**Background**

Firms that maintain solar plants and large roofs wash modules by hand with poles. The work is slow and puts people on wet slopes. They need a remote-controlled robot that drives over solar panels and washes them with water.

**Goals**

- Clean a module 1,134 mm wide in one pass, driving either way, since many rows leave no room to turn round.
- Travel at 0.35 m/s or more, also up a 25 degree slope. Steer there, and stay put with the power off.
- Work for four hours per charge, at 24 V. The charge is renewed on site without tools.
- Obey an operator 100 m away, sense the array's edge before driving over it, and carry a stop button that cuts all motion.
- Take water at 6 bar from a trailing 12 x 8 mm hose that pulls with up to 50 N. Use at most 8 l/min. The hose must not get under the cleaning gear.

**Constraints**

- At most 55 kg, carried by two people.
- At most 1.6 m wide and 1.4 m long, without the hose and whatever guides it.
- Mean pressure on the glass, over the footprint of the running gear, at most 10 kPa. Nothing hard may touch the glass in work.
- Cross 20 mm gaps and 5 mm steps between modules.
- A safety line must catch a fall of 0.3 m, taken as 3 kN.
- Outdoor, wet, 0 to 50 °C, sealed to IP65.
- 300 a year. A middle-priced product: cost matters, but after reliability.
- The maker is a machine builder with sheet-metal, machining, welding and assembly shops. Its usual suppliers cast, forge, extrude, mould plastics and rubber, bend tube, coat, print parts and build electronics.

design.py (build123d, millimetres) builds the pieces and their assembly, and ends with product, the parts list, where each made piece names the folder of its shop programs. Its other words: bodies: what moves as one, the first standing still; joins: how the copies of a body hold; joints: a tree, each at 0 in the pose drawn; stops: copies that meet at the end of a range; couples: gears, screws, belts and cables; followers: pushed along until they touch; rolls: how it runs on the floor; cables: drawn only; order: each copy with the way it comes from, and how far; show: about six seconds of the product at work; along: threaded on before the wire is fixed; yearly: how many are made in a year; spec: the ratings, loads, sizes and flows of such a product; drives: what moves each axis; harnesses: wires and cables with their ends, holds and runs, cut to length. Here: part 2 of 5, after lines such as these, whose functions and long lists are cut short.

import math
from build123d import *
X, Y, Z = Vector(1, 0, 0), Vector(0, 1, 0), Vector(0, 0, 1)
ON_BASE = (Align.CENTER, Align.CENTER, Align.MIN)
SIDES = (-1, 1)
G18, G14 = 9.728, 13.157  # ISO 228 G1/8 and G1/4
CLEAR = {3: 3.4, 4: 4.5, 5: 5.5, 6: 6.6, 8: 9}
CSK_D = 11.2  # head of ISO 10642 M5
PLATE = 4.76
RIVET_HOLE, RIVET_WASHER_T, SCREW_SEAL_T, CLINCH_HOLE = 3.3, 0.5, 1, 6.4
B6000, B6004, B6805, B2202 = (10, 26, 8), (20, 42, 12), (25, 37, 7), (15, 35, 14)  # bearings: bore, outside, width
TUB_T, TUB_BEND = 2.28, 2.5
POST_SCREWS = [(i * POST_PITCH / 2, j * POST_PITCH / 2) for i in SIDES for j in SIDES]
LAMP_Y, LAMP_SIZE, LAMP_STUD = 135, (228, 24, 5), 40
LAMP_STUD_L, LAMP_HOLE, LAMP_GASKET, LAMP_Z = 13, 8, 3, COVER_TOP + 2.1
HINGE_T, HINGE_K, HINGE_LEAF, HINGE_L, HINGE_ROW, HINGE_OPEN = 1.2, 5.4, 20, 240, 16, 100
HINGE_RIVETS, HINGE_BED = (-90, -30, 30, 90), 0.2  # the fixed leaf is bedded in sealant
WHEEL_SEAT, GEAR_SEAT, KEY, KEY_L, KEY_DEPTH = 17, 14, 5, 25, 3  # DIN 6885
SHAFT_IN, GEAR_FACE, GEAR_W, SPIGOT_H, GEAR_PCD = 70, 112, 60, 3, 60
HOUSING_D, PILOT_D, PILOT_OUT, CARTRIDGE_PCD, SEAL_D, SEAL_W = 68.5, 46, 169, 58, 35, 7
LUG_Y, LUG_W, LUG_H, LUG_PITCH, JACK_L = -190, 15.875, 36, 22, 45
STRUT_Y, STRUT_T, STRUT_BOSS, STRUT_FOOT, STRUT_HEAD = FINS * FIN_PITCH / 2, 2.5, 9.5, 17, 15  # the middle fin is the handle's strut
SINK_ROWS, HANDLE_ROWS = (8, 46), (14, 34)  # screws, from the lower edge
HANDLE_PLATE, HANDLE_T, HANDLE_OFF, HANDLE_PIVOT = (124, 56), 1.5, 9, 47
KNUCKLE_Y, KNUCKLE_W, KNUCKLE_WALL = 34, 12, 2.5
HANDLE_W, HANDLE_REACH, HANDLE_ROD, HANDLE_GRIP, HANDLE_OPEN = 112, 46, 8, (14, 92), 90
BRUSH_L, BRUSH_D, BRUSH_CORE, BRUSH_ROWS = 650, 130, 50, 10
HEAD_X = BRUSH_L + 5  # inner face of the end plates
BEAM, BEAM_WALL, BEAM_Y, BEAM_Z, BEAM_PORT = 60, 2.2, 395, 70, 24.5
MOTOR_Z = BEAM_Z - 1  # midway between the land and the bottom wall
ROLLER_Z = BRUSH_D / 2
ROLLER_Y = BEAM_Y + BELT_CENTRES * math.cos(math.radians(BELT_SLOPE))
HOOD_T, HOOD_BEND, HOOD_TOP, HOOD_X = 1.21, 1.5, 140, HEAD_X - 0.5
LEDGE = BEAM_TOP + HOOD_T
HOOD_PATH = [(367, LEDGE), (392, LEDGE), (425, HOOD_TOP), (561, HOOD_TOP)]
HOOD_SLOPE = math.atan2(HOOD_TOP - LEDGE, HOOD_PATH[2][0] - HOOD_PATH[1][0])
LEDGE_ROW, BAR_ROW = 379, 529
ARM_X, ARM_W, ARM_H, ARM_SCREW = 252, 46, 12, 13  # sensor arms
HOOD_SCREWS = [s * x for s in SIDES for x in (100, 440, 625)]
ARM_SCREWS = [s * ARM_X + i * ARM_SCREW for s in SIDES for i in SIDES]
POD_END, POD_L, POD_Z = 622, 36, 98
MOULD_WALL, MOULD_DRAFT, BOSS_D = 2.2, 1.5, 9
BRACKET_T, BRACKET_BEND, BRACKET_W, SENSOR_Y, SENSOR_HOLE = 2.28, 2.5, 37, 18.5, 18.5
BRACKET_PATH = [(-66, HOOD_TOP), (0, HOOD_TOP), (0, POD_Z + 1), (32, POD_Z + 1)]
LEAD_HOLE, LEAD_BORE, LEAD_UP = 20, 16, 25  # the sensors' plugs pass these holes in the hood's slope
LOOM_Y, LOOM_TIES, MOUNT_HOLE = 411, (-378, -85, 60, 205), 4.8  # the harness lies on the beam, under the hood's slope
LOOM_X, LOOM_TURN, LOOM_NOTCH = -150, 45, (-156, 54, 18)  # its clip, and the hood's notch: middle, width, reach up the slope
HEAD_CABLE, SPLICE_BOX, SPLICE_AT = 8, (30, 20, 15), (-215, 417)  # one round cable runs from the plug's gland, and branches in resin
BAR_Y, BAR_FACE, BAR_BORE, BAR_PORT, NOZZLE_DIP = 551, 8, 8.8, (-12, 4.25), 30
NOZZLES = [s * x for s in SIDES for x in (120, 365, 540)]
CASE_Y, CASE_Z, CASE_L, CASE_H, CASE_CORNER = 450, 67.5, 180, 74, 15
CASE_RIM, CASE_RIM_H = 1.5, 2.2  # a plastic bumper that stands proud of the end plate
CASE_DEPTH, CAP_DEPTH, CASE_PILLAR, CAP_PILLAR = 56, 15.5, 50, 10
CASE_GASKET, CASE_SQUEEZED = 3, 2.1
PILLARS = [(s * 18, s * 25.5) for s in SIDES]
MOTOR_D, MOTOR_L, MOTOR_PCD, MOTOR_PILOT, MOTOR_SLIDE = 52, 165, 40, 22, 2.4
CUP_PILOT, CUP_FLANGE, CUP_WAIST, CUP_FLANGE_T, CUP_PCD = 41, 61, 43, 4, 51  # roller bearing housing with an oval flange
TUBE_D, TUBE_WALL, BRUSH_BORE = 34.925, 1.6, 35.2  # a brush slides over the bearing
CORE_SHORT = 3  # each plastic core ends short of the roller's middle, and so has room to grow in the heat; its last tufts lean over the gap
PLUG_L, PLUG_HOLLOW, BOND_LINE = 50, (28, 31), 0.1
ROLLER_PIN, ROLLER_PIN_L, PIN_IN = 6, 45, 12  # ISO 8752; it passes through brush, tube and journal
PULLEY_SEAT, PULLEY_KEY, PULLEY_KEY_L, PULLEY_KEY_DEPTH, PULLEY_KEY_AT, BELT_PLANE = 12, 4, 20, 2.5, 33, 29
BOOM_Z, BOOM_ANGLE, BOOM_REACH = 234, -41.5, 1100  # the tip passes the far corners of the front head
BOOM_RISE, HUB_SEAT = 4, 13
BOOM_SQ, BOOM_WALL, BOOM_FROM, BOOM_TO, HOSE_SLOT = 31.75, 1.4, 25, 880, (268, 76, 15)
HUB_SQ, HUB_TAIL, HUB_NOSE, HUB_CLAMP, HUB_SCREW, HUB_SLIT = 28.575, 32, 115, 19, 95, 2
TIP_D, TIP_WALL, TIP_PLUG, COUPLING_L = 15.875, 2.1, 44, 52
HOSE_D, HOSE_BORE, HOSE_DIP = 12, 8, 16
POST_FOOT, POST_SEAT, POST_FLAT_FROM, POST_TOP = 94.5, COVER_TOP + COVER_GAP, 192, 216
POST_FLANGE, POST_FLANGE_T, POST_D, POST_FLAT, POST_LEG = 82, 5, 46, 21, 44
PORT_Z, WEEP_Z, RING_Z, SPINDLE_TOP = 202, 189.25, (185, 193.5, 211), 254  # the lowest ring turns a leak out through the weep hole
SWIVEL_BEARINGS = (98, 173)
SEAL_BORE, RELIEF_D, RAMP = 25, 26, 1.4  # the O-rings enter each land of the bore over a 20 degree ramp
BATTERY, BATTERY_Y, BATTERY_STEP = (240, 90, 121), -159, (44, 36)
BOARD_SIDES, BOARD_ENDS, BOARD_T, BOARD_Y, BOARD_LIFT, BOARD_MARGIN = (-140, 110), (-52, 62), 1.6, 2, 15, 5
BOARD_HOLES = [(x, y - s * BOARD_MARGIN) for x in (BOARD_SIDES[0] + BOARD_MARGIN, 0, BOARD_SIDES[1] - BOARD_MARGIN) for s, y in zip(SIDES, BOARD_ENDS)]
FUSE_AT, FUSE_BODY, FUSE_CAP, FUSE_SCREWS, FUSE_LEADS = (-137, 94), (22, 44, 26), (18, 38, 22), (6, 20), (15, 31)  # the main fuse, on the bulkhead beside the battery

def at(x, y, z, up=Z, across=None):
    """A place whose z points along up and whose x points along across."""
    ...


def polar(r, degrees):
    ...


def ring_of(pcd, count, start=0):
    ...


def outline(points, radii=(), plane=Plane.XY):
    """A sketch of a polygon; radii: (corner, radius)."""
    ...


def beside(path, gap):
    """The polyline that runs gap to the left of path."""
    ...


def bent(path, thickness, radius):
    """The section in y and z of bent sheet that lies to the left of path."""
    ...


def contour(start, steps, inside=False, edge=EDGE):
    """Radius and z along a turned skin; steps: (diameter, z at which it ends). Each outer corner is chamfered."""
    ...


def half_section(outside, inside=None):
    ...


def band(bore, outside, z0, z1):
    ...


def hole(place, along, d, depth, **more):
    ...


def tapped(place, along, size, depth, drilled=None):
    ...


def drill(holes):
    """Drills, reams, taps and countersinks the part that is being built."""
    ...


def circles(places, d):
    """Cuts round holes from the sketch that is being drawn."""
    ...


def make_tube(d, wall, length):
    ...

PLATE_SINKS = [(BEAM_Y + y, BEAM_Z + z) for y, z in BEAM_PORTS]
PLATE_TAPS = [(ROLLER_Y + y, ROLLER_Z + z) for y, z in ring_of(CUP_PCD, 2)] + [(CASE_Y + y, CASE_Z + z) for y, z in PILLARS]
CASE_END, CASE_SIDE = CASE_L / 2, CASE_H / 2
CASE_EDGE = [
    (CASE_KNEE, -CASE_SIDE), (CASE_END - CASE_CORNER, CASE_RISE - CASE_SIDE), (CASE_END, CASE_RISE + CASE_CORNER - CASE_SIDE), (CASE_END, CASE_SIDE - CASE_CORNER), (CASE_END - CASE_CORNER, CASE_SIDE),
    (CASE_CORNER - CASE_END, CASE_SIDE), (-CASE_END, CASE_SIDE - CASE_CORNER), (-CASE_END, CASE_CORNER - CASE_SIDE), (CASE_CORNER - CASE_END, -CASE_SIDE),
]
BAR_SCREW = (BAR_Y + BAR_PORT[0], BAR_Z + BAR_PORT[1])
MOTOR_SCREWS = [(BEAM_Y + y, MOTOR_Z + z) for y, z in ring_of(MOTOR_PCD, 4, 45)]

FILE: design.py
def end_plate_sketch(driven):
    back, low, high, front, top = CASE_Y - CASE_END, CASE_Z - CASE_SIDE, CASE_Z + CASE_SIDE, HOOD_PATH[3][0] + 2, HOOD_TOP + 2
    knee, toe = ((CASE_Y + y, CASE_Z + z) for y, z in CASE_EDGE[:2])
    corners = [(back, low), knee, toe, (front, toe[1] + front - toe[0]), (front, top), (HOOD_PATH[2][0] - 1, top), (HOOD_PATH[1][0], high), (back, high)]
    with BuildSketch() as sketch:
        add(outline(corners, [(p, 5) for p in corners]))
        circles([(ROLLER_Y, ROLLER_Z)], CUP_PILOT)
        circles([BAR_SCREW], 4.8)
        if driven:  # the motor slides to tighten the belt
            with Locations((BEAM_Y, MOTOR_Z)):
                SlotCenterToCenter(MOTOR_SLIDE, MOTOR_PILOT + 0.4, mode=Mode.SUBTRACT)
            with Locations(*MOTOR_SCREWS):
                SlotCenterToCenter(MOTOR_SLIDE, CLEAR[5], mode=Mode.SUBTRACT)
    return Pos(-ROLLER_Y, -ROLLER_Z) * sketch.sketch


def end_plate_holes(driven):
    z, way = (0, Z) if driven else (PLATE, -Z)
    holes = [hole((y - ROLLER_Y, h - ROLLER_Z, z), way, CLEAR[5], PLATE + 1, countersink=CSK_D) for y, h in PLATE_SINKS]
    return holes + [tapped((y - ROLLER_Y, h - ROLLER_Z, z), way, 4, PLATE + 1.5) for y, h in PLATE_TAPS]


def make_end_plate(driven=False):
    with BuildPart() as plate:
        extrude(end_plate_sketch(driven), PLATE)
        drill(end_plate_holes(driven))
    return plate.part


def make_motor_plate():
    return make_end_plate(driven=True)


INLET_NOTCH = (18, 19)
SLOPE = Pos(0, *HOOD_PATH[1]) * Rot(math.degrees(HOOD_SLOPE), 0, 0)
LEAD_HOLES = [SLOPE * Pos(s * ARM_X, LEAD_UP) for s in SIDES]
NOTCH_END = SLOPE * Pos(LOOM_NOTCH[0], LOOM_NOTCH[2])


def hood_holes():
    holes = [hole((x, y, z), -Z, 4.8, HOOD_T) for x in HOOD_SCREWS + ARM_SCREWS for y, z in ((LEDGE_ROW, LEDGE), (BAR_ROW, HOOD_TOP))]
    return holes + [hole(p.position, -Plane(p).z_dir, LEAD_HOLE, HOOD_T) for p in LEAD_HOLES]


def make_hood():
    with BuildPart() as hood:
        extrude(bent(HOOD_PATH[::-1], HOOD_T, HOOD_BEND), HOOD_X, both=True)
        drill(hood_holes())
        with Locations(NOTCH_END):
            Box(LOOM_NOTCH[1], BEAM, BEAM, align=(Align.CENTER, Align.MAX, Align.CENTER), mode=Mode.SUBTRACT)
        with BuildSketch(Plane((0, HOOD_PATH[3][0], HOOD_TOP))):
            SlotOverall(2 * INLET_NOTCH[1], INLET_NOTCH[0], rotation=90)
        extrude(amount=2 * HOOD_T, both=True, mode=Mode.SUBTRACT)
    return hood.part


NOZZLE_WAY = Vector(0, *polar(1, -NOZZLE_DIP))


def spray_bar_section():
    upper, lower = (tuple(Vector(polar(BAR_FACE, -NOZZLE_DIP)) + Vector(polar(s * 6.6, 90 - NOZZLE_DIP)))[:2] for s in (1, -1))
    corners = [(-28, BAR_FACE), (upper[0], BAR_FACE), upper, lower, (-4, -6.5), (-7.5, 0.5), (-16, 0.5), (-16, 3), (-28, 3)]
    with BuildSketch() as section:
        add(outline(corners, [(p, 0.8) for p in corners]))
        circles([(0, 0)], BAR_BORE)
        circles([BAR_PORT], 3.3)
    return section.sketch


def spray_bar_holes():
    holes = [tapped((s * HEAD_X, 0, 0), X * -s, G18, 10) for s in SIDES] + [tapped((s * HEAD_X, *BAR_PORT), X * -s, 4, 9) for s in SIDES]
    holes += [tapped(X * x + NOZZLE_WAY * BAR_FACE, -NOZZLE_WAY, G18, 7.5, 9) for x in NOZZLES] + [tapped((0, 0, BAR_FACE), -Z, G18, 7.5, 9)]
    return holes + [tapped((x, BAR_ROW - BAR_Y, BAR_FACE), -Z, 4, 6.5) for x in HOOD_SCREWS + ARM_SCREWS]


def make_spray_bar():
    with BuildPart() as bar:
        extrude(Plane.YZ * spray_bar_section(), HEAD_X, both=True)
        drill(spray_bar_holes())
    return bar.part


SLIP = math.tan(math.radians(MOULD_DRAFT))


def under_arm():
    """All that lies under a sensor arm's stepped rim."""
    line = [(HOOD_PATH[0][0] - 60, LEDGE), *HOOD_PATH[1:3], (POD_END - POD_L - 3, HOOD_TOP), (POD_END - POD_L, POD_Z), (POD_END + 60, POD_Z)]
    with BuildPart() as under:
        extrude(outline(line + [(line[-1][0], 40), (line[0][0], 40)], plane=Plane.YZ), 2 * ARM_W, both=True)
    return under.part


def arm_body(inset=0.0):
    low, top, heel = POD_Z - 5, HOOD_TOP + ARM_H, HOOD_PATH[0][0] + 1
    knee, brow = beside(HOOD_PATH, ARM_H)[1:3]
    side = beside([(heel, low), (heel + (knee[1] - low) * SLIP, knee[1]), knee, brow, (POD_END - (top - low) * SLIP, top), (POD_END, low)], -inset)
    front = beside([(-ARM_W / 2 - 1, low), (-ARM_W / 2 - 1 + (top + 5 - low) * SLIP, top + 5)], -inset)
    with BuildPart() as body:
        extrude(outline(side, list(zip(side[1:5], (5 - inset, 5 + inset, 9 - inset, 5 - inset))), Plane.YZ), ARM_W, both=True)
        extrude(outline(front + [(-x, z) for x, z in front[::-1]], plane=Plane.XZ), 2 * POD_END, both=True, mode=Mode.INTERSECT)
        fillet([e for e in body.edges() if abs(e.center().X) > ARM_W / 4 and e.center().Z > POD_Z], 2.8 - inset)
    return body.part


ARM_BOSSES = [(s * ARM_SCREW, y, seat, z + ARM_H) for s in SIDES for y, z, seat in ((LEDGE_ROW, LEDGE, LEDGE), (BAR_ROW, HOOD_TOP, HOOD_TOP + BRACKET_T))]


def screw_boss(x, y, foot, roof):
    """Adds a drafted boss under a moulding's roof, with a through hole for M4."""
    high, r = roof - foot, BOSS_D / 2
    root = (r, high - MOULD_WALL)
    section = outline([(0, 0), (r - root[1] * SLIP, 0), root, (r + 1.2, root[1]), (r + 1.2, high - 1), (0, high - 1)], [(root, 0.9)], Plane.XZ)
    with Locations((x, y, foot)):
        add(Solid.revolve(section.face(), 360, Axis.Z))
        Cone(CLEAR[4] / 2 + high * SLIP / 2, CLEAR[4] / 2, high, align=ON_BASE, mode=Mode.SUBTRACT)


def make_sensor_arm():
    with BuildPart() as arm:
        add(arm_body())
        add(arm_body(MOULD_WALL), mode=Mode.SUBTRACT)
        add(under_arm(), mode=Mode.SUBTRACT)
        for boss in ARM_BOSSES:
            screw_boss(*boss)
    return arm.part


BRACKET_HOLES = [hole((s * ARM_SCREW, BAR_ROW - POD_END + POD_L, HOOD_TOP), Z, CLEAR[4], BRACKET_T) for s in SIDES]
BRACKET_HOLES += [hole((0, SENSOR_Y, BRACKET_PATH[-1][1]), Z, SENSOR_HOLE, BRACKET_T)]


def make_sensor_bracket():
    with BuildPart() as bracket:
        extrude(bent(BRACKET_PATH, BRACKET_T, BRACKET_BEND), BRACKET_W / 2, both=True)
        drill(BRACKET_HOLES)
    return bracket.part


def case_outline(hand, inset):
    corners = [(y, hand * z) for y, z in beside(CASE_EDGE[-1:] + CASE_EDGE + CASE_EDGE[:1], inset)[1:-1]]
    return outline(corners, [(p, 7 - inset) for p in corners])


def pillars(hand):
    return [(y, hand * z) for y, z in PILLARS]


def case_body(hand, depth, inset=0.0):
    with BuildPart() as body:
        extrude(case_outline(hand, inset), depth - inset, taper=MOULD_DRAFT)
        fillet(body.edges().group_by(Axis.Z)[-1], 3.2 - inset)
        if not inset:
            extrude(case_outline(hand, -CASE_RIM), CASE_RIM_H, taper=MOULD_DRAFT)
            fillet(body.faces().filter_by(Plane.XY).sort_by(Axis.Z)[1].inner_wires()[0].edges(), 0.8)
    return body.part


def make_case(hand, depth, seat):
    with BuildPart() as case:
        add(case_body(hand, depth))
        add(case_body(hand, depth, MOULD_WALL), mode=Mode.SUBTRACT)
        for p in pillars(hand):
            screw_boss(*p, seat, depth)
    return case.part


def make_belt_case():
    return make_case(-1, CASE_DEPTH, CASE_PILLAR - CASE_SQUEEZED)


def make_bearing_cap():
    return make_case(1, CAP_DEPTH, CAP_PILLAR - CASE_SQUEEZED)


def make_case_gasket():
    with BuildPart() as gasket:
        extrude(case_outline(1, 0), CASE_GASKET)
        extrude(case_outline(1, 3.5), CASE_GASKET, mode=Mode.SUBTRACT)
    return gasket.part


CUP_L = B2202[2] + 3.5
CUP_OUTSIDE = contour(0, [(CUP_PILOT - 0.25, PLATE), (CUP_FLANGE + 1.5, PLATE + CUP_FLANGE_T), (CUP_PILOT + 1, CUP_L)])
CUP_INSIDE = contour(0, [(B2202[1], B2202[2] + 1), (30, CUP_L)], inside=True)
CUP_HOLES = [hole((*p, PLATE + CUP_FLANGE_T), -Z, CLEAR[4], CUP_FLANGE_T + 1) for p in ring_of(CUP_PCD, 2)]


def cup_flange():
    ear, waist = (CUP_FLANGE - CUP_PCD) / 2, CUP_WAIST / 2
    lean = math.asin((waist - ear) / (CUP_PCD / 2))
    corners = [(p, r) for s in SIDES for p, r in (((s * waist / math.sin(lean), 0), ear), ((0, s * waist / math.cos(lean)), waist))]
    return outline([p for p, _ in corners], corners)


def make_bearing_housing():
    with BuildPart() as housing:
        revolve(half_section(CUP_OUTSIDE, CUP_INSIDE))
        extrude(cup_flange(), CUP_L, mode=Mode.INTERSECT)
        drill(CUP_HOLES)
    return housing.part


ROLLER_HOLES = [hole((TUBE_D / 2, 0, s * (BRUSH_L - PIN_IN)), -X, ROLLER_PIN, TUBE_D + 1) for s in SIDES]


def make_roller_tube():
    with BuildPart() as tube:
        revolve(band(TUBE_D - 2 * TUBE_WALL, TUBE_D, -BRUSH_L, BRUSH_L))
        drill(ROLLER_HOLES)
    return tube.part


PLUG_D, TUBE_END = TUBE_D - 2 * (TUBE_WALL + BOND_LINE), BRUSH_L - HEAD_X
JOURNAL_D = B2202[0] + 0.011  # m5
JOURNAL_STEPS = [(PLUG_D, TUBE_END), (34, -2), (19, 0.5), (JOURNAL_D, B2202[2] + 1)]
IDLE_JOURNAL = contour(TUBE_END - PLUG_L, JOURNAL_STEPS)
DRIVE_JOURNAL = contour(TUBE_END - PLUG_L, JOURNAL_STEPS[:-1] + [(JOURNAL_D, BELT_PLANE - 10), (PULLEY_SEAT, BELT_PLANE + 18)])
JOURNAL_BORE = [(PLUG_HOLLOW[0] / 2, TUBE_END - PLUG_L + z) for z in (0, PLUG_HOLLOW[1])]
JOURNAL_HOLES = [hole((PLUG_D / 2, 0, TUBE_END - PIN_IN), -X, ROLLER_PIN, PLUG_D + 1)]


def make_idle_journal():
    with BuildPart() as journal:
        revolve(half_section(IDLE_JOURNAL))
        revolve(half_section(JOURNAL_BORE), mode=Mode.SUBTRACT)
        drill(JOURNAL_HOLES)
    return journal.part


def make_drive_journal():
    with BuildPart() as journal:
        revolve(half_section(DRIVE_JOURNAL))
        with BuildSketch(Plane((PULLEY_SEAT / 2 - PULLEY_KEY_DEPTH, 0, PULLEY_KEY_AT), x_dir=Z, z_dir=X)):
            SlotOverall(PULLEY_KEY_L + 0.2, PULLEY_KEY)
        extrude(amount=PULLEY_KEY_DEPTH, mode=Mode.SUBTRACT)
        revolve(half_section(JOURNAL_BORE), mode=Mode.SUBTRACT)
        drill(JOURNAL_HOLES)
    return journal.part


# ---------------------------------------------------------------- Hose boom

def relief(z, width):
    return [(SEAL_BORE / 2, z - width / 2 - RAMP), (RELIEF_D / 2, z - width / 2), (RELIEF_D / 2, z + width / 2), (SEAL_BORE / 2, z + width / 2 + RAMP)]


SWIVEL_TOP = SWIVEL_BEARINGS[1] + B6805[2]
POST_OUTSIDE = contour(POST_FOOT, [(POST_LEG, POST_SEAT), (POST_FLANGE, POST_SEAT + POST_FLANGE_T), (POST_D, POST_TOP)])
POST_INSIDE = contour(POST_FOOT, [(B6805[1], SWIVEL_TOP + 0.25), (34, SWIVEL_TOP + 1.5), (SEAL_BORE, POST_TOP)], inside=True)
POST_RELIEFS = [relief(SWIVEL_TOP + 1.5, 1), relief(WEEP_Z, 2.4), relief(PORT_Z, 10)]  # lead-in, weep groove and water gallery
CIRCLIP_GROOVE = (38.2, SWIVEL_BEARINGS[0] - 1.55, 1.6)  # for a snap ring SB 37
POST_HOLES = [tapped((s * POST_FLAT, 0, PORT_Z), X * -s, G18, 11) for s in SIDES] + [hole((0, POST_D / 2, WEEP_Z), -Y, 2, 11)]


def make_boom_post():
    d, z, width = CIRCLIP_GROOVE
    with BuildPart() as post:
        revolve(half_section(POST_OUTSIDE, POST_INSIDE))
        revolve(band(SEAL_BORE, d, z, z + width), mode=Mode.SUBTRACT)
        for points in POST_RELIEFS:
            revolve(half_section(points), mode=Mode.SUBTRACT)
        with Locations(*[(s * (POST_FLAT + 5), 0, POST_FLAT_FROM) for s in SIDES]):
            Box(10, POST_D, POST_D, align=ON_BASE, mode=Mode.SUBTRACT)
        with Locations(*[(*p, POST_SEAT + POST_FLANGE_T) for p in POST_SCREWS]):
            Hole(CLEAR[5] / 2)
        drill(POST_HOLES)
    return post.part


STEM_D, SPINDLE_D, STEM_TOP = SEAL_BORE - 0.2, 19.95, BOOM_Z - HUB_SEAT
SPINDLE_OUTSIDE = contour(SWIVEL_BEARINGS[0], [(B6805[0], SWIVEL_BEARINGS[0] + B6805[2]), (28, SWIVEL_BEARINGS[1]), (B6805[0], SWIVEL_TOP + 0.5), (STEM_D, STEM_TOP), (SPINDLE_D, SPINDLE_TOP)])
SPINDLE_SEATS = [(B6805[0], SWIVEL_BEARINGS[0], SWIVEL_BEARINGS[0] + B6805[2]), (B6805[0], SWIVEL_BEARINGS[1], SWIVEL_TOP + 0.5)]  # ground to k5
SPINDLE_GROOVES = [(21.7, z - width / 2, width) for z, width in [(z, 2.65) for z in RING_Z] + [(PORT_Z, 10)]]  # O-rings 21 x 2, and the waterway
SPINDLE_BORES = [hole((0, 0, SPINDLE_TOP), -Z, 8, SPINDLE_TOP - PORT_Z + 4), tapped((0, 0, SPINDLE_TOP), -Z, G14, 11)]
SPINDLE_HOLES = [hole((0, STEM_D / 2, PORT_Z), -Y, 6, STEM_D + 1)]  # square to the boom, where it bends least


def make_boom_spindle():
    with BuildPart() as spindle:
        revolve(half_section(SPINDLE_OUTSIDE))
        for d, z, width in SPINDLE_GROOVES:
            revolve(band(d, STEM_D + 1, z, z + width), mode=Mode.SUBTRACT)
        drill(SPINDLE_BORES + SPINDLE_HOLES)
    return spindle.part


HUB_AXIS = Z.rotate(Axis.Y, BOOM_RISE)
HUB_HOLES = [hole(-HUB_AXIS * HUB_SEAT, HUB_AXIS, 19.5, HUB_SQ + 3, ream=20, countersink=21), tapped((HUB_SCREW, 0, HUB_SQ / 2), -Z, 6, 12.5)]
HUB_HOLES += [hole((-HUB_CLAMP, -HUB_SQ / 2, 0), Y, CLEAR[6], HUB_SQ / 2 - 0.5), tapped((-HUB_CLAMP, HUB_SQ / 2, 0), -Y, 6, HUB_SQ / 2 + 3)]


def make_boom_hub():
    with BuildPart() as hub:
        with Locations(((HUB_NOSE - HUB_TAIL) / 2, 0, 0)):
            Box(HUB_NOSE + HUB_TAIL, HUB_SQ, HUB_SQ)
        with Locations((-HUB_TAIL / 2, 0, 0)):
            Box(HUB_TAIL, HUB_SLIT, HUB_SQ, mode=Mode.SUBTRACT)
        split(bisect_by=Plane(-HUB_AXIS * HUB_SEAT, z_dir=HUB_AXIS))
        drill(HUB_HOLES)
    return hub.part


TIP_SCREW = BOOM_TO - TIP_PLUG / 2


def make_boom_tube():
    with BuildPart() as tube:
        with BuildSketch(Plane.YZ.offset(BOOM_FROM)):
            RectangleRounded(BOOM_SQ, BOOM_SQ, BOOM_WALL)
            Rectangle(BOOM_SQ - 2 * BOOM_WALL, BOOM_SQ - 2 * BOOM_WALL, mode=Mode.SUBTRACT)
        extrude(amount=BOOM_TO - BOOM_FROM)
        with BuildSketch():
            with Locations((HOSE_SLOT[0], 0)):
                SlotOverall(*HOSE_SLOT[1:])
            with Locations((HUB_SCREW, 0), (TIP_SCREW, 0)):
                Circle(CLEAR[6] / 2)
        extrude(amount=BOOM_SQ, mode=Mode.SUBTRACT)
    return tube.part


TIP_HOLES = [hole((TIP_PLUG / 2, 0, 0), -X, 16, TIP_PLUG + 1), tapped((0, 0, HUB_SQ / 2), -Z, 6, 9)]


def make_tip_bush():
    with BuildPart() as bush:
        Box(TIP_PLUG, HUB_SQ, HUB_SQ)
        drill(TIP_HOLES)
    return bush.part


TIP_FROM, TIP_TO = BOOM_TO - TIP_PLUG, BOOM_REACH - COUPLING_L
TIP_L = TIP_TO - TIP_FROM
TIP_PORTS = [tapped((0, 0, z), way, G14, 11) for z, way in ((0, Z), (TIP_L, -Z))]


def make_boom_tip():  # the water runs through it
    with BuildPart() as tip:
        revolve(band(TIP_D - 2 * TIP_WALL, TIP_D, 0, TIP_L))
        drill(TIP_PORTS)
    return tip.part


def make_control_board():
    with BuildPart() as board:
        with BuildSketch():
            with Locations((BOARD_SIDES[0], BOARD_ENDS[0])):
                Rectangle(BOARD_SIDES[1] - BOARD_SIDES[0], BOARD_ENDS[1] - BOARD_ENDS[0], align=Align.MIN)
            circles(BOARD_HOLES, 3.2)
        extrude(amount=BOARD_T)
    return board.part


# ---------------------------------------------------------------- Standard parts

KEY_AF = {3: 2.5, 4: 3, 5: 4, 6: 5, 8: 6}


def hexagon(flats, z0, z1, mode=Mode.ADD):
    """Adds or cuts a hexagonal prism on the part that is being built."""
    extrude(outline(ring_of(flats / math.cos(math.pi / 6), 6), plane=Plane.XY.offset(z0)), z1 - z0, mode=mode)


def shank(d, length):
    return [(d / 2 - 0.4, -length), (d / 2, 0.4 - length)]


def make_cap_screw(d, length):  # ISO 4762
    head = {3: 5.5, 5: 8.5, 6: 10}[d] / 2
    with BuildPart() as screw:
        revolve(half_section(shank(d, length) + [(d / 2, 0), (head, 0), (head, 0.9 * d), (head - 0.1 * d, d)]))
        hexagon(KEY_AF[d], 0.45 * d, d, Mode.SUBTRACT)
    return screw.part


def make_button_screw(d, length):  # ISO 7380
    head, high = {4: 7.6, 5: 9.5, 6: 10.5}[d] / 2, 0.55 * d
    with BuildPart() as screw:
        revolve(half_section(shank(d, length) + [(d / 2, 0), (head, 0), (head, 0.15 * high), (0.8 * head, 0.6 * high), (0.48 * head, high)]))
        hexagon(KEY_AF[d - 1], 0.4 * high, high, Mode.SUBTRACT)
    return screw.part


def make_sunk_screw(length):  # ISO 10642 M5
    with BuildPart() as screw:
        revolve(half_section(shank(5, length) + [(2.5, 2.5 - CSK_D / 2), (CSK_D / 2, 0)]))
        hexagon(3, -2.2, 0, Mode.SUBTRACT)
    return screw.part


def make_hex_bolt(d, length):  # ISO 4017
    flats, high = {5: (8, 3.5), 6: (10, 4), 8: (13, 5.3)}[d]
    with BuildPart() as bolt:
        revolve(half_section(shank(d, length) + [(d / 2, 0)]))
        hexagon(flats, 0, high)
    return bolt.part


def make_nut(d, flats, high):
    with BuildPart() as nut:
        hexagon(flats, 0, high)
        Hole(d / 2)
    return nut.part


def make_washer(bore, outside, thick):
    return make_tube(outside, (outside - bore) / 2, thick)


def make_round(outside, bore=0.0):
    """A turned or moulded standard part from its outline in radius and z."""
    with BuildPart() as part:
        revolve(half_section(outside, [(bore / 2, outside[0][1]), (bore / 2, outside[-1][1])]))
    return part.part


def make_clinch_nut():  # M5
    return make_round([(CLINCH_HOLE / 2, -0.9), (CLINCH_HOLE / 2, 0), (4.35, 0), (4.35, 2)], 5)


def raceway(bore, outside, width, play=0.0):
    r = (bore + 0.32 * (outside - bore)) / 2 + play
    return [(r, 6 * play), (r, 0.3 * width), (r - 0.1 * width, 0.5 * width), (r, 0.7 * width), (r, width - 6 * play)]


def make_inner_ring(bore, outside, width):
    return make_round(raceway(bore, outside, width), bore)


def make_outer_ring(bore, outside, width):
    """With its balls and seals."""
    land = (outside - 0.3 * (outside - bore)) / 2
    with BuildPart() as ring:
        revolve(half_section([(outside / 2, 0), (outside / 2, width)], [(land, 0), (land, 0.3), *raceway(bore, outside, width, 0.05), (land, width - 0.3), (land, width)]))
    return ring.part


def make_o_ring(bore, cord):
    with BuildPart() as ring:
        Torus((bore + cord) / 2, cord / 2)
    return ring.part


def make_key(size, length):  # DIN 6885 A
    with BuildPart() as key:
        with BuildSketch():
            SlotOverall(length, size)
        extrude(amount=size)
    return key.part


def make_spring_pin(d, length):  # ISO 8752
    with BuildPart() as pin:
        add(make_round(contour(-length / 2, [(d, length / 2)]), 0.6 * d))
        Box(d, 0.12 * d, length, align=(Align.MIN, Align.CENTER, Align.CENTER), mode=Mode.SUBTRACT)
    return pin.part


def make_blind_rivet(d, grip):
    return make_round([(d / 2, -grip - 3), (0.72 * d, -grip - 1), (0.72 * d, -grip), (d / 2, -grip), (d / 2, 0), (d, 0), (d, 0.4), (d / 2, 1.2)])


def make_grommet(hole_d, bore, panel):
    r = hole_d / 2
    barb, rim = r + 0.5, r + 1
    return make_round([(r - 0.3, -panel - 2), (barb, -panel), (r, -panel), (r, 0), (rim, 0), (rim, 1.5)], bore)


def make_hose_grommet():
    _, long, wide = HOSE_SLOT
    with BuildPart() as grommet:
        for z, high, lip in ((0, 1, 2), (-BOOM_WALL, BOOM_WALL, 0), (-BOOM_WALL - 1, 1, 0.5)):
            with BuildSketch(Plane.XY.offset(z)):
                SlotOverall(long + 2 * lip, wide + 2 * lip)
                SlotOverall(long - 2, wide - 2, mode=Mode.SUBTRACT)
            extrude(amount=high)
    return grommet.part


def make_hose_clamp():
    with BuildPart() as clamp:
        revolve(band(11.8, 13, 0, 7))
        with Locations((0, 7.7, 0)):
            Box(5, 3, 7, align=ON_BASE)  # the ear, pinched shut
    return clamp.part


def make_coupling_plug():
    with BuildPart() as plug:
        revolve(half_section([*shank(G14, 8), (G14 / 2, 0), (4.7, 0), (4.7, 9), (3.7, 10), (3.7, 12), (4.7, 13), (4.7, 14), (4, 15), (4, 19)]))
        hexagon(17, 0, 5)
        Hole(2.5)
    return plug.part


def make_coupling_socket():  # with its pull-back sleeve, and the union nut that grips the hose
    with BuildPart() as socket:
        revolve(half_section([(7.5, 5.5), (8.5, 6.5), (8.5, 20), (7.5, 21), (7.5, COUPLING_L - 1), (6.5, COUPLING_L)]))
        for z in (24, 37):
            hexagon(16, z, z + 9)
        revolve(half_section([(4.7, 5), (4.7, 15), (4, 16), (4, 19), (2.5, 19), (2.5, COUPLING_L)]), mode=Mode.SUBTRACT)
    return socket.part


def make_link_hose():
    """From the valve, down through the boom's slot, to the tip."""
    level = X.rotate(Axis.Y, BOOM_RISE)
    start = level * (ELBOW_REACH + BALL_VALVE_MINI_L - BALL_VALVE_MINI_MALE + HOSE_FITTING_HEX_H) + HUB_AXIS * INLET_RISE
    knee = start + level * (HOSE_FITTING_BARB_L + 10)
    bends = [(HOSE_SLOT[0] + (BOOM_SQ / 2 - 1 - z) / math.tan(math.radians(HOSE_DIP)), 0, z) for z in (knee.Z, -BOOM_SAG)]
    with BuildPart() as hose:
        with BuildLine() as path:
            FilletPolyline(start, knee, *bends, (TIP_FROM - HOSE_FITTING_HEX_H, 0, -BOOM_SAG), radius=200)
        with BuildSketch(Plane(start, z_dir=level)):
            Circle(HOSE_D / 2)
            Circle(HOSE_BORE / 2, mode=Mode.SUBTRACT)
        sweep(path=path.line)
    return hose.part


def make_jack_screw():
    with BuildPart() as screw:
        add(make_round([*shank(6, JACK_L), (3, 0)]))
        hexagon(3, -3.5, 0, Mode.SUBTRACT)
    return screw.part


def make_bar_plug():
    with BuildPart() as plug:
        revolve(half_section(contour(-8, [(G18, 0)])))
        hexagon(5, -4, 0, Mode.SUBTRACT)
    return plug.part


def make_pillar(length):
    with BuildPart() as pillar:
        hexagon(7, 0, length)
        revolve(half_section(shank(4, 5) + [(2, 0)]))
        with Locations((0, 0, length)):
            Hole(2, 8.8)
    return pillar.part


# ---------------------------------------------------------------- Bought units

def make_brush(hand):
    """Half a roller: spiral rows of nylon bristle on a plastic core, one turn along its length."""
    rim = []  # each row of tufts is drawn as a solid rib
    for k in range(BRUSH_ROWS):
        middle = (k + 0.5) * 360 / BRUSH_ROWS
        rim += [polar(BRUSH_CORE / 2 - 2, middle - 6), polar(BRUSH_D / 2, middle - 8), polar(BRUSH_D / 2, middle + 8), polar(BRUSH_CORE / 2 - 2, middle + 6)]
    bare = PIN_IN / BRUSH_L * 360 * hand  # both ends of the cross pin lie between two rows
    with BuildPart() as brush:
        add(Solid.extrude_linear_with_rotation((Rot(0, 0, bare) * outline(rim)).face(), (0, 0, 0), (0, 0, BRUSH_L), 360 * hand))
        Cylinder(BRUSH_BORE / 2, BRUSH_L, align=ON_BASE, mode=Mode.SUBTRACT)
        Cylinder(BRUSH_CORE / 2, 2 * CORE_SHORT, mode=Mode.SUBTRACT)
        with Locations(at(0, 0, BRUSH_L - PIN_IN, X)):
            Cylinder(ROLLER_PIN / 2, BRUSH_CORE + 2, mode=Mode.SUBTRACT)
    return brush.part


HANDLE_AXIS = at(HANDLE_OFF, 0, HANDLE_PIVOT, Y)


def make_handle_plate():  # a stop on each knuckle catches the handle when that stands straight out
    (wide, high), out = HANDLE_PLATE, HANDLE_OFF + HANDLE_GRIP[0] / 2
    stop, foot = HANDLE_PIVOT + HANDLE_ROD / 2, HANDLE_PIVOT - HANDLE_ROD / 2 - KNUCKLE_WALL
    knuckle = [(KNUCKLE_Y, foot), (KNUCKLE_Y + KNUCKLE_W, foot), (KNUCKLE_Y + KNUCKLE_W, stop), (wide / 2, stop), (wide / 2, high), (KNUCKLE_Y, high)]
    with BuildPart() as plate:
        Box(HANDLE_T, wide, high, align=(Align.MIN, Align.CENTER, Align.MIN))
        for s in SIDES:
            extrude(outline([(s * y, z) for y, z in knuckle], plane=Plane.YZ), out)
        with Locations(HANDLE_AXIS):
            Cylinder(HANDLE_ROD / 2 + 0.1, wide, mode=Mode.SUBTRACT)
        drill([hole((0, s * STRUT_Y, z), X, CLEAR[5], HANDLE_T) for s in SIDES for z in HANDLE_ROWS])
    return plate.part


def make_carry_handle():  # a closed loop of rod with a plastic grip; it hangs folded
    with BuildPart() as handle:
        with BuildSketch(Plane.YZ.offset(HANDLE_OFF), mode=Mode.PRIVATE) as loop:
            with Locations((0, HANDLE_PIVOT - HANDLE_REACH / 2)):
                RectangleRounded(HANDLE_W, HANDLE_REACH, HANDLE_ROD)
        with BuildSketch(Plane(HANDLE_AXIS)):
            Circle(HANDLE_ROD / 2)
        sweep(path=loop.sketch.wire())
        with Locations(Pos(0, 0, -HANDLE_REACH) * HANDLE_AXIS):
            add(make_round(contour(-HANDLE_GRIP[1] / 2, [(HANDLE_GRIP[0], HANDLE_GRIP[1] / 2)], edge=1.5)))
    return handle.part


def make_fuse_holder():  # its cap pulls off, and the fuse comes out upward
    with BuildPart() as holder:
        for z, (wide, long, high), r in ((0, FUSE_BODY, 2), (FUSE_BODY[2], FUSE_CAP, 5)):
            with BuildSketch(Plane((0, -FUSE_BODY[1] / 2, z))):
                RectangleRounded(wide, long, r)
            extrude(amount=high)
        fillet(holder.edges().group_by(Axis.Z)[-1], 2)
        with Locations(*[at(0, 0, z, Y) for z in FUSE_SCREWS]):
            Hole(2, 8)
    return holder.part


def make_splice_box():
    with BuildPart() as box:
        with BuildSketch():
            RectangleRounded(*SPLICE_BOX[:2], 1)
        extrude(amount=SPLICE_BOX[2])
    return box.part


WORM_RISE, WORM_END, WORM_WHEEL = 30, -168, (48, 16)


def make_track_motor():
    """Worm gearbox, motor and encoder cap; the output's axis is z, the motor points to -x."""
    with BuildPart() as motor:
        with BuildSketch():
            Circle(HOUSING_D / 2)
            with Locations((-2, WORM_RISE)):
                RectangleRounded(74, 52, 8)
        extrude(amount=GEAR_W / 2, both=True)
        Cylinder(B6004[1] / 2 - 0.02, GEAR_W + 2 * SPIGOT_H)
        with Locations(at(0, WORM_RISE, 0, -X)):
            add(make_round([(22, 30), (22, 40), (31.5, 40), (31.5, 148), (24, 150), (24, -WORM_END - 2), (22, -WORM_END)]))
        Cylinder(12.55, 2 * GEAR_W, mode=Mode.SUBTRACT)
        Cylinder(WORM_WHEEL[0] / 2 + 0.3, WORM_WHEEL[1] + 0.2, mode=Mode.SUBTRACT)
        for s in SIDES:
            with Locations(at(0, 0, s * GEAR_W / 2, Z * s)):
                Cylinder(18.5, SPIGOT_H, align=ON_BASE, mode=Mode.SUBTRACT)
                with Locations(*ring_of(GEAR_PCD, 4, 45)):
                    Hole(2.5, 12)
    return motor.part


def make_track_motor_output():
    with BuildPart() as sleeve:
        for d, width in ((25, GEAR_W), WORM_WHEEL):
            revolve(band(GEAR_SEAT + 0.02, d, -width / 2, width / 2))
        Box(GEAR_SEAT / 2 + KEY - KEY_DEPTH + 0.3, KEY, GEAR_W, align=(Align.MIN, Align.CENTER, Align.CENTER), mode=Mode.SUBTRACT)
    return sleeve.part


def make_brush_motor():
    r = MOTOR_D / 2
    with BuildPart() as motor:
        revolve(half_section([(r - 3, -MOTOR_L), (r - 0.5, 3 - MOTOR_L), (r - 0.5, -56), (r, -56), (r, 0), (MOTOR_PILOT / 2, 0), (MOTOR_PILOT / 2, 3)]))
        with Locations((0, 0, 3)):
            Hole(PULLEY_SEAT / 2 + 0.03, 25)
        with Locations(*ring_of(MOTOR_PCD, 4, 45)):
            Hole(2.5, 10)
    return motor.part


def make_brush_motor_shaft():
    with BuildPart() as shaft:
        revolve(half_section(contour(-21.9, [(PULLEY_SEAT, BELT_PLANE + 11)])))
        with Locations(at(PULLEY_SEAT / 2 - PULLEY_KEY_DEPTH, 0, BELT_PLANE - 7, X, Z)):
            add(make_key(PULLEY_KEY, PULLEY_KEY_L))
    return shaft.part

def make_battery():
    long, wide, high = BATTERY
    with BuildPart() as battery:
        with BuildSketch():
            RectangleRounded(long, wide, 6)
        extrude(amount=high)
        chamfer(battery.edges().filter_by(Plane.XY), 2.5)
        with Locations((-long / 2, 0, high)):
            Box(2 * BATTERY_STEP[0], wide, 2 * BATTERY_STEP[1], mode=Mode.SUBTRACT)  # room for the plug
        with Locations(((BATTERY_STEP[0] - long) / 2, 0, high - BATTERY_STEP[1])):
            Box(25, 14, 2, align=ON_BASE)  # XT90 socket
        with Locations((0, 0, high)):
            Box(100, 64, 44, mode=Mode.SUBTRACT)
        with Locations((0, 0, high - 3)):
            Box(102, 18, 6)  # carrying handle
    return battery.part


SENSOR_L, SENSOR_Z = 42, 86  # the glass stays beyond its blind zone with the head at its down stop


def make_edge_sensor():
    return make_round([(7, 0), (8.5, 0.5), (9, 2), (9, SENSOR_L - 3), (4, SENSOR_L - 2), (4, SENSOR_L)])


def make_nozzle():
    with BuildPart() as nozzle:
        revolve(half_section([(G18 / 2, -5), (G18 / 2, 0), (5.5, 0), (5.5, 5), (9.5, 5), (9.5, 15), (8, 17), (4.5, 17), (4, 22)]))
        hexagon(13, 0, 4)
        revolve(half_section([(2.5, -5), (2.5, 16), (0.6, 18), (0.6, 22)]), mode=Mode.SUBTRACT)
        with Locations((-10.5, 0, 10), (10.5, 0, 10)):
            Box(4, 3, 9)  # wings of the bayonet cap
        with Locations((0, 0, 22)):
            Box(10, 1.6, 4, mode=Mode.SUBTRACT)
    return nozzle.part


ELBOW_RISE, ELBOW_REACH = 16, 19
INLET_RISE = SPINDLE_TOP + ELBOW_RISE - BOOM_Z


def make_inlet_elbow():
    with BuildPart() as elbow:
        revolve(half_section([(G14 / 2, -8), (G14 / 2, 0), (9, 0), (9, ELBOW_RISE - 9)]))
        with Locations(((ELBOW_REACH - 9) / 2, 0, ELBOW_RISE)):
            Box(ELBOW_REACH + 9, 18.5, 18.5)
        chamfer(elbow.edges().filter_by(Axis.Y).group_by(Axis.Z)[-1].sort_by(Axis.X)[0], 4)
        with Locations((0, 0, -8)):
            Cylinder(4, ELBOW_RISE + 11, align=ON_BASE, mode=Mode.SUBTRACT)
        drill([hole((ELBOW_REACH, 0, ELBOW_RISE), -X, 8.5, ELBOW_REACH, tap=G14, tap_depth=11.5)])
    return elbow.part


TUBE_OD, PUSH_RISE, PUSH_REACH, PUSH_DEPTH = 8, 15, 23.5, 17


def make_tube_elbow():
    with BuildPart() as elbow:
        revolve(half_section([(G18 / 2, -6), (G18 / 2, 0), (6, 0), (6, 5), (7.5, 5), (7.5, PUSH_RISE + 5), (4.5, PUSH_RISE + 8)]))
        hexagon(13, 0, 4.8)
        with Locations(at(0, 0, PUSH_RISE, X)):
            add(make_round([(7, 0), (7, PUSH_REACH - 2.5), (5, PUSH_REACH - 2.5), (5, PUSH_REACH - 1.5), (6, PUSH_REACH - 1.5), (6, PUSH_REACH)]))
        drill([hole((0, 0, -6), Z, 5.6, PUSH_RISE + 7), hole((PUSH_REACH, 0, PUSH_RISE), -X, 5, PUSH_REACH), hole((PUSH_REACH, 0, PUSH_RISE), -X, TUBE_OD + 0.2, PUSH_DEPTH)])
    return elbow.part


def make_lamp_gasket():
    with BuildPart() as gasket:
        with BuildSketch():
            RectangleRounded(LAMP_SIZE[0] - 2, LAMP_SIZE[1] - 2, 4)
            circles([(s * LAMP_STUD, 0) for s in SIDES], CLEAR[4])
            circles([(0, 0)], LAMP_HOLE)
        extrude(amount=LAMP_GASKET)
    return gasket.part


def make_status_lamp():
    long, wide, high = LAMP_SIZE
    with BuildPart() as lamp:
        with BuildSketch():
            RectangleRounded(long, wide, 5)
        extrude(amount=high)
        fillet(lamp.edges().group_by(Axis.Z)[-1], 3)
        with Locations(*[(s * LAMP_STUD, 0, -LAMP_STUD_L / 2) for s in SIDES]):
            Cylinder(2, LAMP_STUD_L)
    return lamp.part


def make_receiver():
    with BuildPart() as receiver:
        Box(46, 24, 13, align=ON_BASE)
        with Locations(at(23, 0, 9, X)):
            Cylinder(2.5, 85, align=ON_BASE)  # aerial
    return receiver.part


SOCKET_BACK, PLUG_END = 16, 46


def make_head_socket():
    return make_round([(10, -SOCKET_BACK), (10, 0), (13, 0), (13, 3), (8.5, 3), (8.5, 14)])


def make_head_plug():
    with BuildPart() as plug:
        revolve(half_section([(11.5, 3), (11.5, 17), (10, 18), (10, 36), (8, 38), (7, PLUG_END)], [(8.5, 3), (8.5, 14.2), (0, 14.2), (0, PLUG_END)]))
    return plug.part


def make_tie_mount(foot=19):
    with BuildPart() as mount:
        Box(foot, foot, 1.5, align=ON_BASE)
        Box(9, 6, 4.5, align=ON_BASE)
        with Locations((0, 0, 2.4)):
            Box(5, 6, 1.8, mode=Mode.SUBTRACT)
    return mount.part


def make_push_mount():
    r = MOUNT_HOLE / 2 - 0.1
    with BuildPart() as mount:
        revolve(half_section([(r - 0.8, -BEAM_WALL - 3.5), (r + 0.5, -BEAM_WALL), (r, -BEAM_WALL), (r, 0)]))
        Box(1.6, 2 * MOUNT_HOLE, 12, mode=Mode.SUBTRACT)  # the barb is split
        add(make_tie_mount(11))
    return mount.part


def make_hinge_leaf(moving):
    """A leaf of the continuous hinge; the pin runs along x."""
    rolls = 12
    with BuildPart() as leaf:
        with Locations((0, -HINGE_LEAF / 2 if moving else HINGE_LEAF / 2, (HINGE_T - HINGE_K) / 2)):
            Box(HINGE_L, HINGE_LEAF, HINGE_T)
        Cylinder(HINGE_K / 2, HINGE_L, rotation=(0, 90, 0))
        with Locations(*[(HINGE_L * ((k + 0.5) / rolls - 0.5), 0, 0) for k in range(moving, rolls, 2)]):
            Box(HINGE_L / rolls + 0.2, HINGE_K + 0.6, HINGE_K + 0.6, mode=Mode.SUBTRACT)
        Cylinder(1.53 if moving else 1.5, HINGE_L, rotation=(0, 90, 0), mode=Mode.SUBTRACT if moving else Mode.ADD)
        with Locations(*[(x, -HINGE_ROW if moving else HINGE_ROW, 0) for x in HINGE_RIVETS]):
            Hole(RIVET_HOLE / 2 + 0.25)
    return leaf.part


TOGGLE_LATCH_L = 75  # length shut, from the lever's tail to the bail's end
TOGGLE_LATCH_W = 25  # width over the bail
TOGGLE_LATCH_T = 1.2  # sheet thickness
TOGGLE_LATCH_XB = 28  # bail's outer end, from the lever's pivot
TOGGLE_LATCH_BAIL_T = 3  # bail's section, across; the wire's diameter
TOGGLE_LATCH_BAIL_H = 3  # bail's section, upright; the same as BAIL_T for a wire
TOGGLE_LATCH_ZP = 8.4  # lever's pivot above the base's back
TOGGLE_LATCH_ZB = 6  # middle of the bail above the base's back
TOGGLE_LATCH_RP = 6.6  # lever's height above its pivot
TOGGLE_LATCH_E = 7  # bail's pivot behind the lever's pivot
TOGGLE_LATCH_PIN = 3  # rivet diameter
TOGGLE_LATCH_BL = 42  # base's tail, from the lever's pivot
TOGGLE_LATCH_HX = [-11, -36]  # screw holes, from the lever's pivot
TOGGLE_LATCH_HOLE = 4.3  # screw hole
TOGGLE_LATCH_LOCK = 0  # padlock hole in the base's tongue; 0 for none


def make_toggle_latch_base():
    lever = TOGGLE_LATCH_W - 2 * max(TOGGLE_LATCH_BAIL_T, TOGGLE_LATCH_BAIL_H / 1.4) - 2  # width over the lever
    wide = lever - 2 * TOGGLE_LATCH_T - 0.3
    ear = TOGGLE_LATCH_RP - TOGGLE_LATCH_T - 0.3
    with BuildPart() as base:
        with Locations(((ear - TOGGLE_LATCH_BL) / 2, 0, TOGGLE_LATCH_T / 2)):
            Box(TOGGLE_LATCH_BL + ear, wide, TOGGLE_LATCH_T)
        fillet(base.edges().filter_by(Axis.Z).group_by(Axis.X)[0], wide / 3)
        with BuildSketch(Plane.XZ):  # two ears, bent up, carry the pivot
            with Locations((0, TOGGLE_LATCH_ZP)):
                Circle(ear)
            with Locations((0, TOGGLE_LATCH_ZP / 2)):
                Rectangle(2 * ear, TOGGLE_LATCH_ZP)
        extrude(amount=wide / 2, both=True)
        with Locations((0, 0, TOGGLE_LATCH_T + 50)):
            Box(3 * ear, wide - 2 * TOGGLE_LATCH_T, 100, mode=Mode.SUBTRACT)
        with Locations(*[(x, 0, TOGGLE_LATCH_T) for x in TOGGLE_LATCH_HX]):
            Hole(TOGGLE_LATCH_HOLE / 2)
        with Locations(Location((0, 0, TOGGLE_LATCH_ZP), (90, 0, 0))):
            Cylinder(TOGGLE_LATCH_PIN / 2, lever + 1.4)  # the rivet
        for side in (-1, 1):
            with Locations(Location((0, side * (lever / 2 + 0.4), TOGGLE_LATCH_ZP), (90, 0, 0))):
                Cylinder(TOGGLE_LATCH_PIN * 0.8, 0.6)
        if TOGGLE_LATCH_LOCK:  # the tongue stands through the lever
            with BuildSketch(Plane.XZ):
                with Locations((sum(TOGGLE_LATCH_HX) / 2, TOGGLE_LATCH_ZP + TOGGLE_LATCH_RP + TOGGLE_LATCH_LOCK / 2 + 1)):
                    Circle(TOGGLE_LATCH_LOCK / 2 + 2)
                with Locations((sum(TOGGLE_LATCH_HX) / 2, (TOGGLE_LATCH_ZP + TOGGLE_LATCH_RP + TOGGLE_LATCH_LOCK / 2 + 1) / 2)):
                    Rectangle(TOGGLE_LATCH_LOCK + 4, TOGGLE_LATCH_ZP + TOGGLE_LATCH_RP + TOGGLE_LATCH_LOCK / 2 + 1)
                with Locations((sum(TOGGLE_LATCH_HX) / 2, TOGGLE_LATCH_ZP + TOGGLE_LATCH_RP + TOGGLE_LATCH_LOCK / 2 + 1)):
                    Circle(TOGGLE_LATCH_LOCK / 2, mode=Mode.SUBTRACT)
            extrude(amount=TOGGLE_LATCH_T / 2, both=True)
    return base.part


def make_toggle_latch_lever():
    wire = max(TOGGLE_LATCH_BAIL_T, TOGGLE_LATCH_BAIL_H / 1.4)
    wide = TOGGLE_LATCH_W - 2 * wire - 2
    top = TOGGLE_LATCH_ZP + TOGGLE_LATCH_RP
    tail = TOGGLE_LATCH_XB - TOGGLE_LATCH_L
    with BuildPart() as lever:
        with BuildSketch(Plane.XZ):  # the flanges, deep at the pivots
            with Locations((0, TOGGLE_LATCH_ZP)):
                Circle(TOGGLE_LATCH_RP)
            with Locations((-TOGGLE_LATCH_E, TOGGLE_LATCH_ZB)):
                Circle(wire / 2 + TOGGLE_LATCH_T)
            with Locations((0.72 * tail, top - TOGGLE_LATCH_T)):
                Circle(TOGGLE_LATCH_T)
            make_hull()
        extrude(amount=wide / 2, both=True)
        with Locations((tail / 2, 0, top - TOGGLE_LATCH_T - 50)):
            Box(4 * TOGGLE_LATCH_L, wide - 2 * TOGGLE_LATCH_T, 100, mode=Mode.SUBTRACT)
        with Locations((50, 0, top)):
            Box(100, wide - 2 * TOGGLE_LATCH_T, 4 * TOGGLE_LATCH_T, mode=Mode.SUBTRACT)
        with BuildSketch(Plane.XZ):  # the finger tab, bent up a little
            Polygon((0.7 * tail, top - TOGGLE_LATCH_T), (0.85 * tail, top - TOGGLE_LATCH_T), (tail, top + TOGGLE_LATCH_T), (tail, top + 2 * TOGGLE_LATCH_T), (0.85 * tail, top), (0.7 * tail, top), align=None)
        extrude(amount=wide / 2, both=True)
        fillet(lever.edges().filter_by(Axis.Z).group_by(Axis.X)[0], wide / 7)
        with Locations(Location((0, 0, TOGGLE_LATCH_ZP), (90, 0, 0))):
            Cylinder(TOGGLE_LATCH_PIN / 2 + 0.05, 2 * wide, mode=Mode.SUBTRACT)
        with Locations(Location((-TOGGLE_LATCH_E, 0, TOGGLE_LATCH_ZB), (90, 0, 0))):
            Cylinder(wire / 2 + 0.05, 2 * wide, mode=Mode.SUBTRACT)
        if TOGGLE_LATCH_LOCK:  # slot for the padlock's tongue
            near = sum(TOGGLE_LATCH_HX) / 2 + TOGGLE_LATCH_LOCK / 2 + 3.5
            far = -math.hypot(sum(TOGGLE_LATCH_HX) / 2, TOGGLE_LATCH_RP + TOGGLE_LATCH_LOCK / 2 + 1) - TOGGLE_LATCH_LOCK / 2 - 2.5
            with Locations(((near + far) / 2, 0, top)):
                Box(near - far, TOGGLE_LATCH_T + 1, 4 * TOGGLE_LATCH_T, mode=Mode.SUBTRACT)
    return lever.part


def make_toggle_latch_bail():
    wire = max(TOGGLE_LATCH_BAIL_T, TOGGLE_LATCH_BAIL_H / 1.4)
    y = (TOGGLE_LATCH_W - TOGGLE_LATCH_BAIL_T) / 2
    back = -TOGGLE_LATCH_E - wire / 2
    with BuildPart() as bail:
        with BuildLine():
            path = FilletPolyline((back, -y, TOGGLE_LATCH_ZB), (TOGGLE_LATCH_XB - TOGGLE_LATCH_BAIL_T / 2, -y, TOGGLE_LATCH_ZB), (TOGGLE_LATCH_XB - TOGGLE_LATCH_BAIL_T / 2, y, TOGGLE_LATCH_ZB), (back, y, TOGGLE_LATCH_ZB), radius=1.3 * wire)
        with BuildSketch(Plane((back, -y, TOGGLE_LATCH_ZB), x_dir=(0, 1, 0), z_dir=(1, 0, 0))):
            if TOGGLE_LATCH_BAIL_T == TOGGLE_LATCH_BAIL_H:
                Circle(TOGGLE_LATCH_BAIL_T / 2)
            else:
                Rectangle(TOGGLE_LATCH_BAIL_T, TOGGLE_LATCH_BAIL_H)
        sweep(path=path)
        for side in (-1, 1):  # the ends turn in, through the lever's flanges
            with Locations(Location((-TOGGLE_LATCH_E, side * (TOGGLE_LATCH_W / 2 - wire - 1 - TOGGLE_LATCH_T + y) / 2, TOGGLE_LATCH_ZB), (90, 0, 0))):
                Cylinder(wire / 2, y - (TOGGLE_LATCH_W / 2 - wire - 1 - TOGGLE_LATCH_T))
    return bail.part


EMERGENCY_STOP_D = 22  # threaded body in the hole
EMERGENCY_STOP_COLLAR = 29.5  # collar diameter
EMERGENCY_STOP_COLLAR_H = 11  # collar height
EMERGENCY_STOP_HEAD = 40  # mushroom head diameter
EMERGENCY_STOP_HEAD_H = 19  # head height
EMERGENCY_STOP_RISE = 39  # head's top above the panel, without a key
EMERGENCY_STOP_TRAVEL = 5  # travel to the latch
EMERGENCY_STOP_KEY_D = 0  # lock barrel in the head, 0 for twist release
EMERGENCY_STOP_PANEL = TUB_T  # panel thickness that it is drawn for
EMERGENCY_STOP_MAX_PANEL = 5  # thickest panel
EMERGENCY_STOP_NUT = 29  # fixing ring diameter
EMERGENCY_STOP_NUT_H = 6  # fixing ring height
EMERGENCY_STOP_DEEP = 47  # depth behind the panel's front, without solder tabs
EMERGENCY_STOP_BLOCK_W = 10  # width of one contact block
EMERGENCY_STOP_BLOCK_L = 38  # length of the contact blocks
EMERGENCY_STOP_BLOCKS = 1  # contact blocks side by side
EMERGENCY_STOP_SCREW = 5.5  # head of a terminal screw, turned from behind (0: solder tabs)
EMERGENCY_STOP_TERM_W = 0  # solder tab's width (0: screw terminals)
EMERGENCY_STOP_TERM_T = 0  # solder tab's thickness
EMERGENCY_STOP_TERM_L = 0  # solder tab's length


def make_emergency_stop_body():
    with BuildPart() as body:
        Cylinder(EMERGENCY_STOP_COLLAR / 2, EMERGENCY_STOP_COLLAR_H, align=(Align.CENTER, Align.CENTER, Align.MIN))
        fillet(body.edges().group_by(Axis.Z)[-1], 1.2)
        Cylinder(EMERGENCY_STOP_D / 2, EMERGENCY_STOP_MAX_PANEL + EMERGENCY_STOP_NUT_H + 2, rotation=(180, 0, 0), align=(Align.CENTER, Align.CENTER, Align.MIN))
        with Locations((0, 0, EMERGENCY_STOP_COLLAR_H)):
            Cylinder(0.41 * EMERGENCY_STOP_D + 0.15, 2 * EMERGENCY_STOP_TRAVEL + 2, mode=Mode.SUBTRACT)  # the head's stem slides here
    return body.part


def make_emergency_stop_head():
    with BuildPart() as head:
        with Locations((0, 0, EMERGENCY_STOP_RISE - EMERGENCY_STOP_HEAD_H / 2)):
            Cylinder(EMERGENCY_STOP_HEAD / 2, EMERGENCY_STOP_HEAD_H)
        fillet(head.edges().group_by(Axis.Z)[-1], 0.5 * EMERGENCY_STOP_HEAD_H)
        fillet(head.edges().group_by(Axis.Z)[0], 1.5)
        with Locations((0, 0, EMERGENCY_STOP_COLLAR_H - 0.8)):
            Cylinder(0.41 * EMERGENCY_STOP_D, EMERGENCY_STOP_RISE - EMERGENCY_STOP_COLLAR_H - 2, align=(Align.CENTER, Align.CENTER, Align.MIN))
        if EMERGENCY_STOP_KEY_D:
            with Locations((0, 0, EMERGENCY_STOP_RISE - 1)):
                Cylinder(EMERGENCY_STOP_KEY_D / 2, 5, align=(Align.CENTER, Align.CENTER, Align.MIN))
            with Locations((0, 0, EMERGENCY_STOP_RISE + 4)):
                Box(2, 0.55 * EMERGENCY_STOP_KEY_D, 6, mode=Mode.SUBTRACT)  # keyway
        else:
            with BuildSketch(Plane.XY.offset(EMERGENCY_STOP_RISE)):  # arrows that show the way to turn
                for a in (0, 120, 240):
                    SlotArc(CenterArc((0, 0), 0.19 * EMERGENCY_STOP_HEAD, a, 60), 0.035 * EMERGENCY_STOP_HEAD)
                    with Locations(Location((0.19 * EMERGENCY_STOP_HEAD * math.cos(math.radians(a)), 0.19 * EMERGENCY_STOP_HEAD * math.sin(math.radians(a)), 0), (0, 0, a + 30))):
                        RegularPolygon(0.07 * EMERGENCY_STOP_HEAD, 3)
            extrude(amount=-0.7, mode=Mode.SUBTRACT)
    return head.part
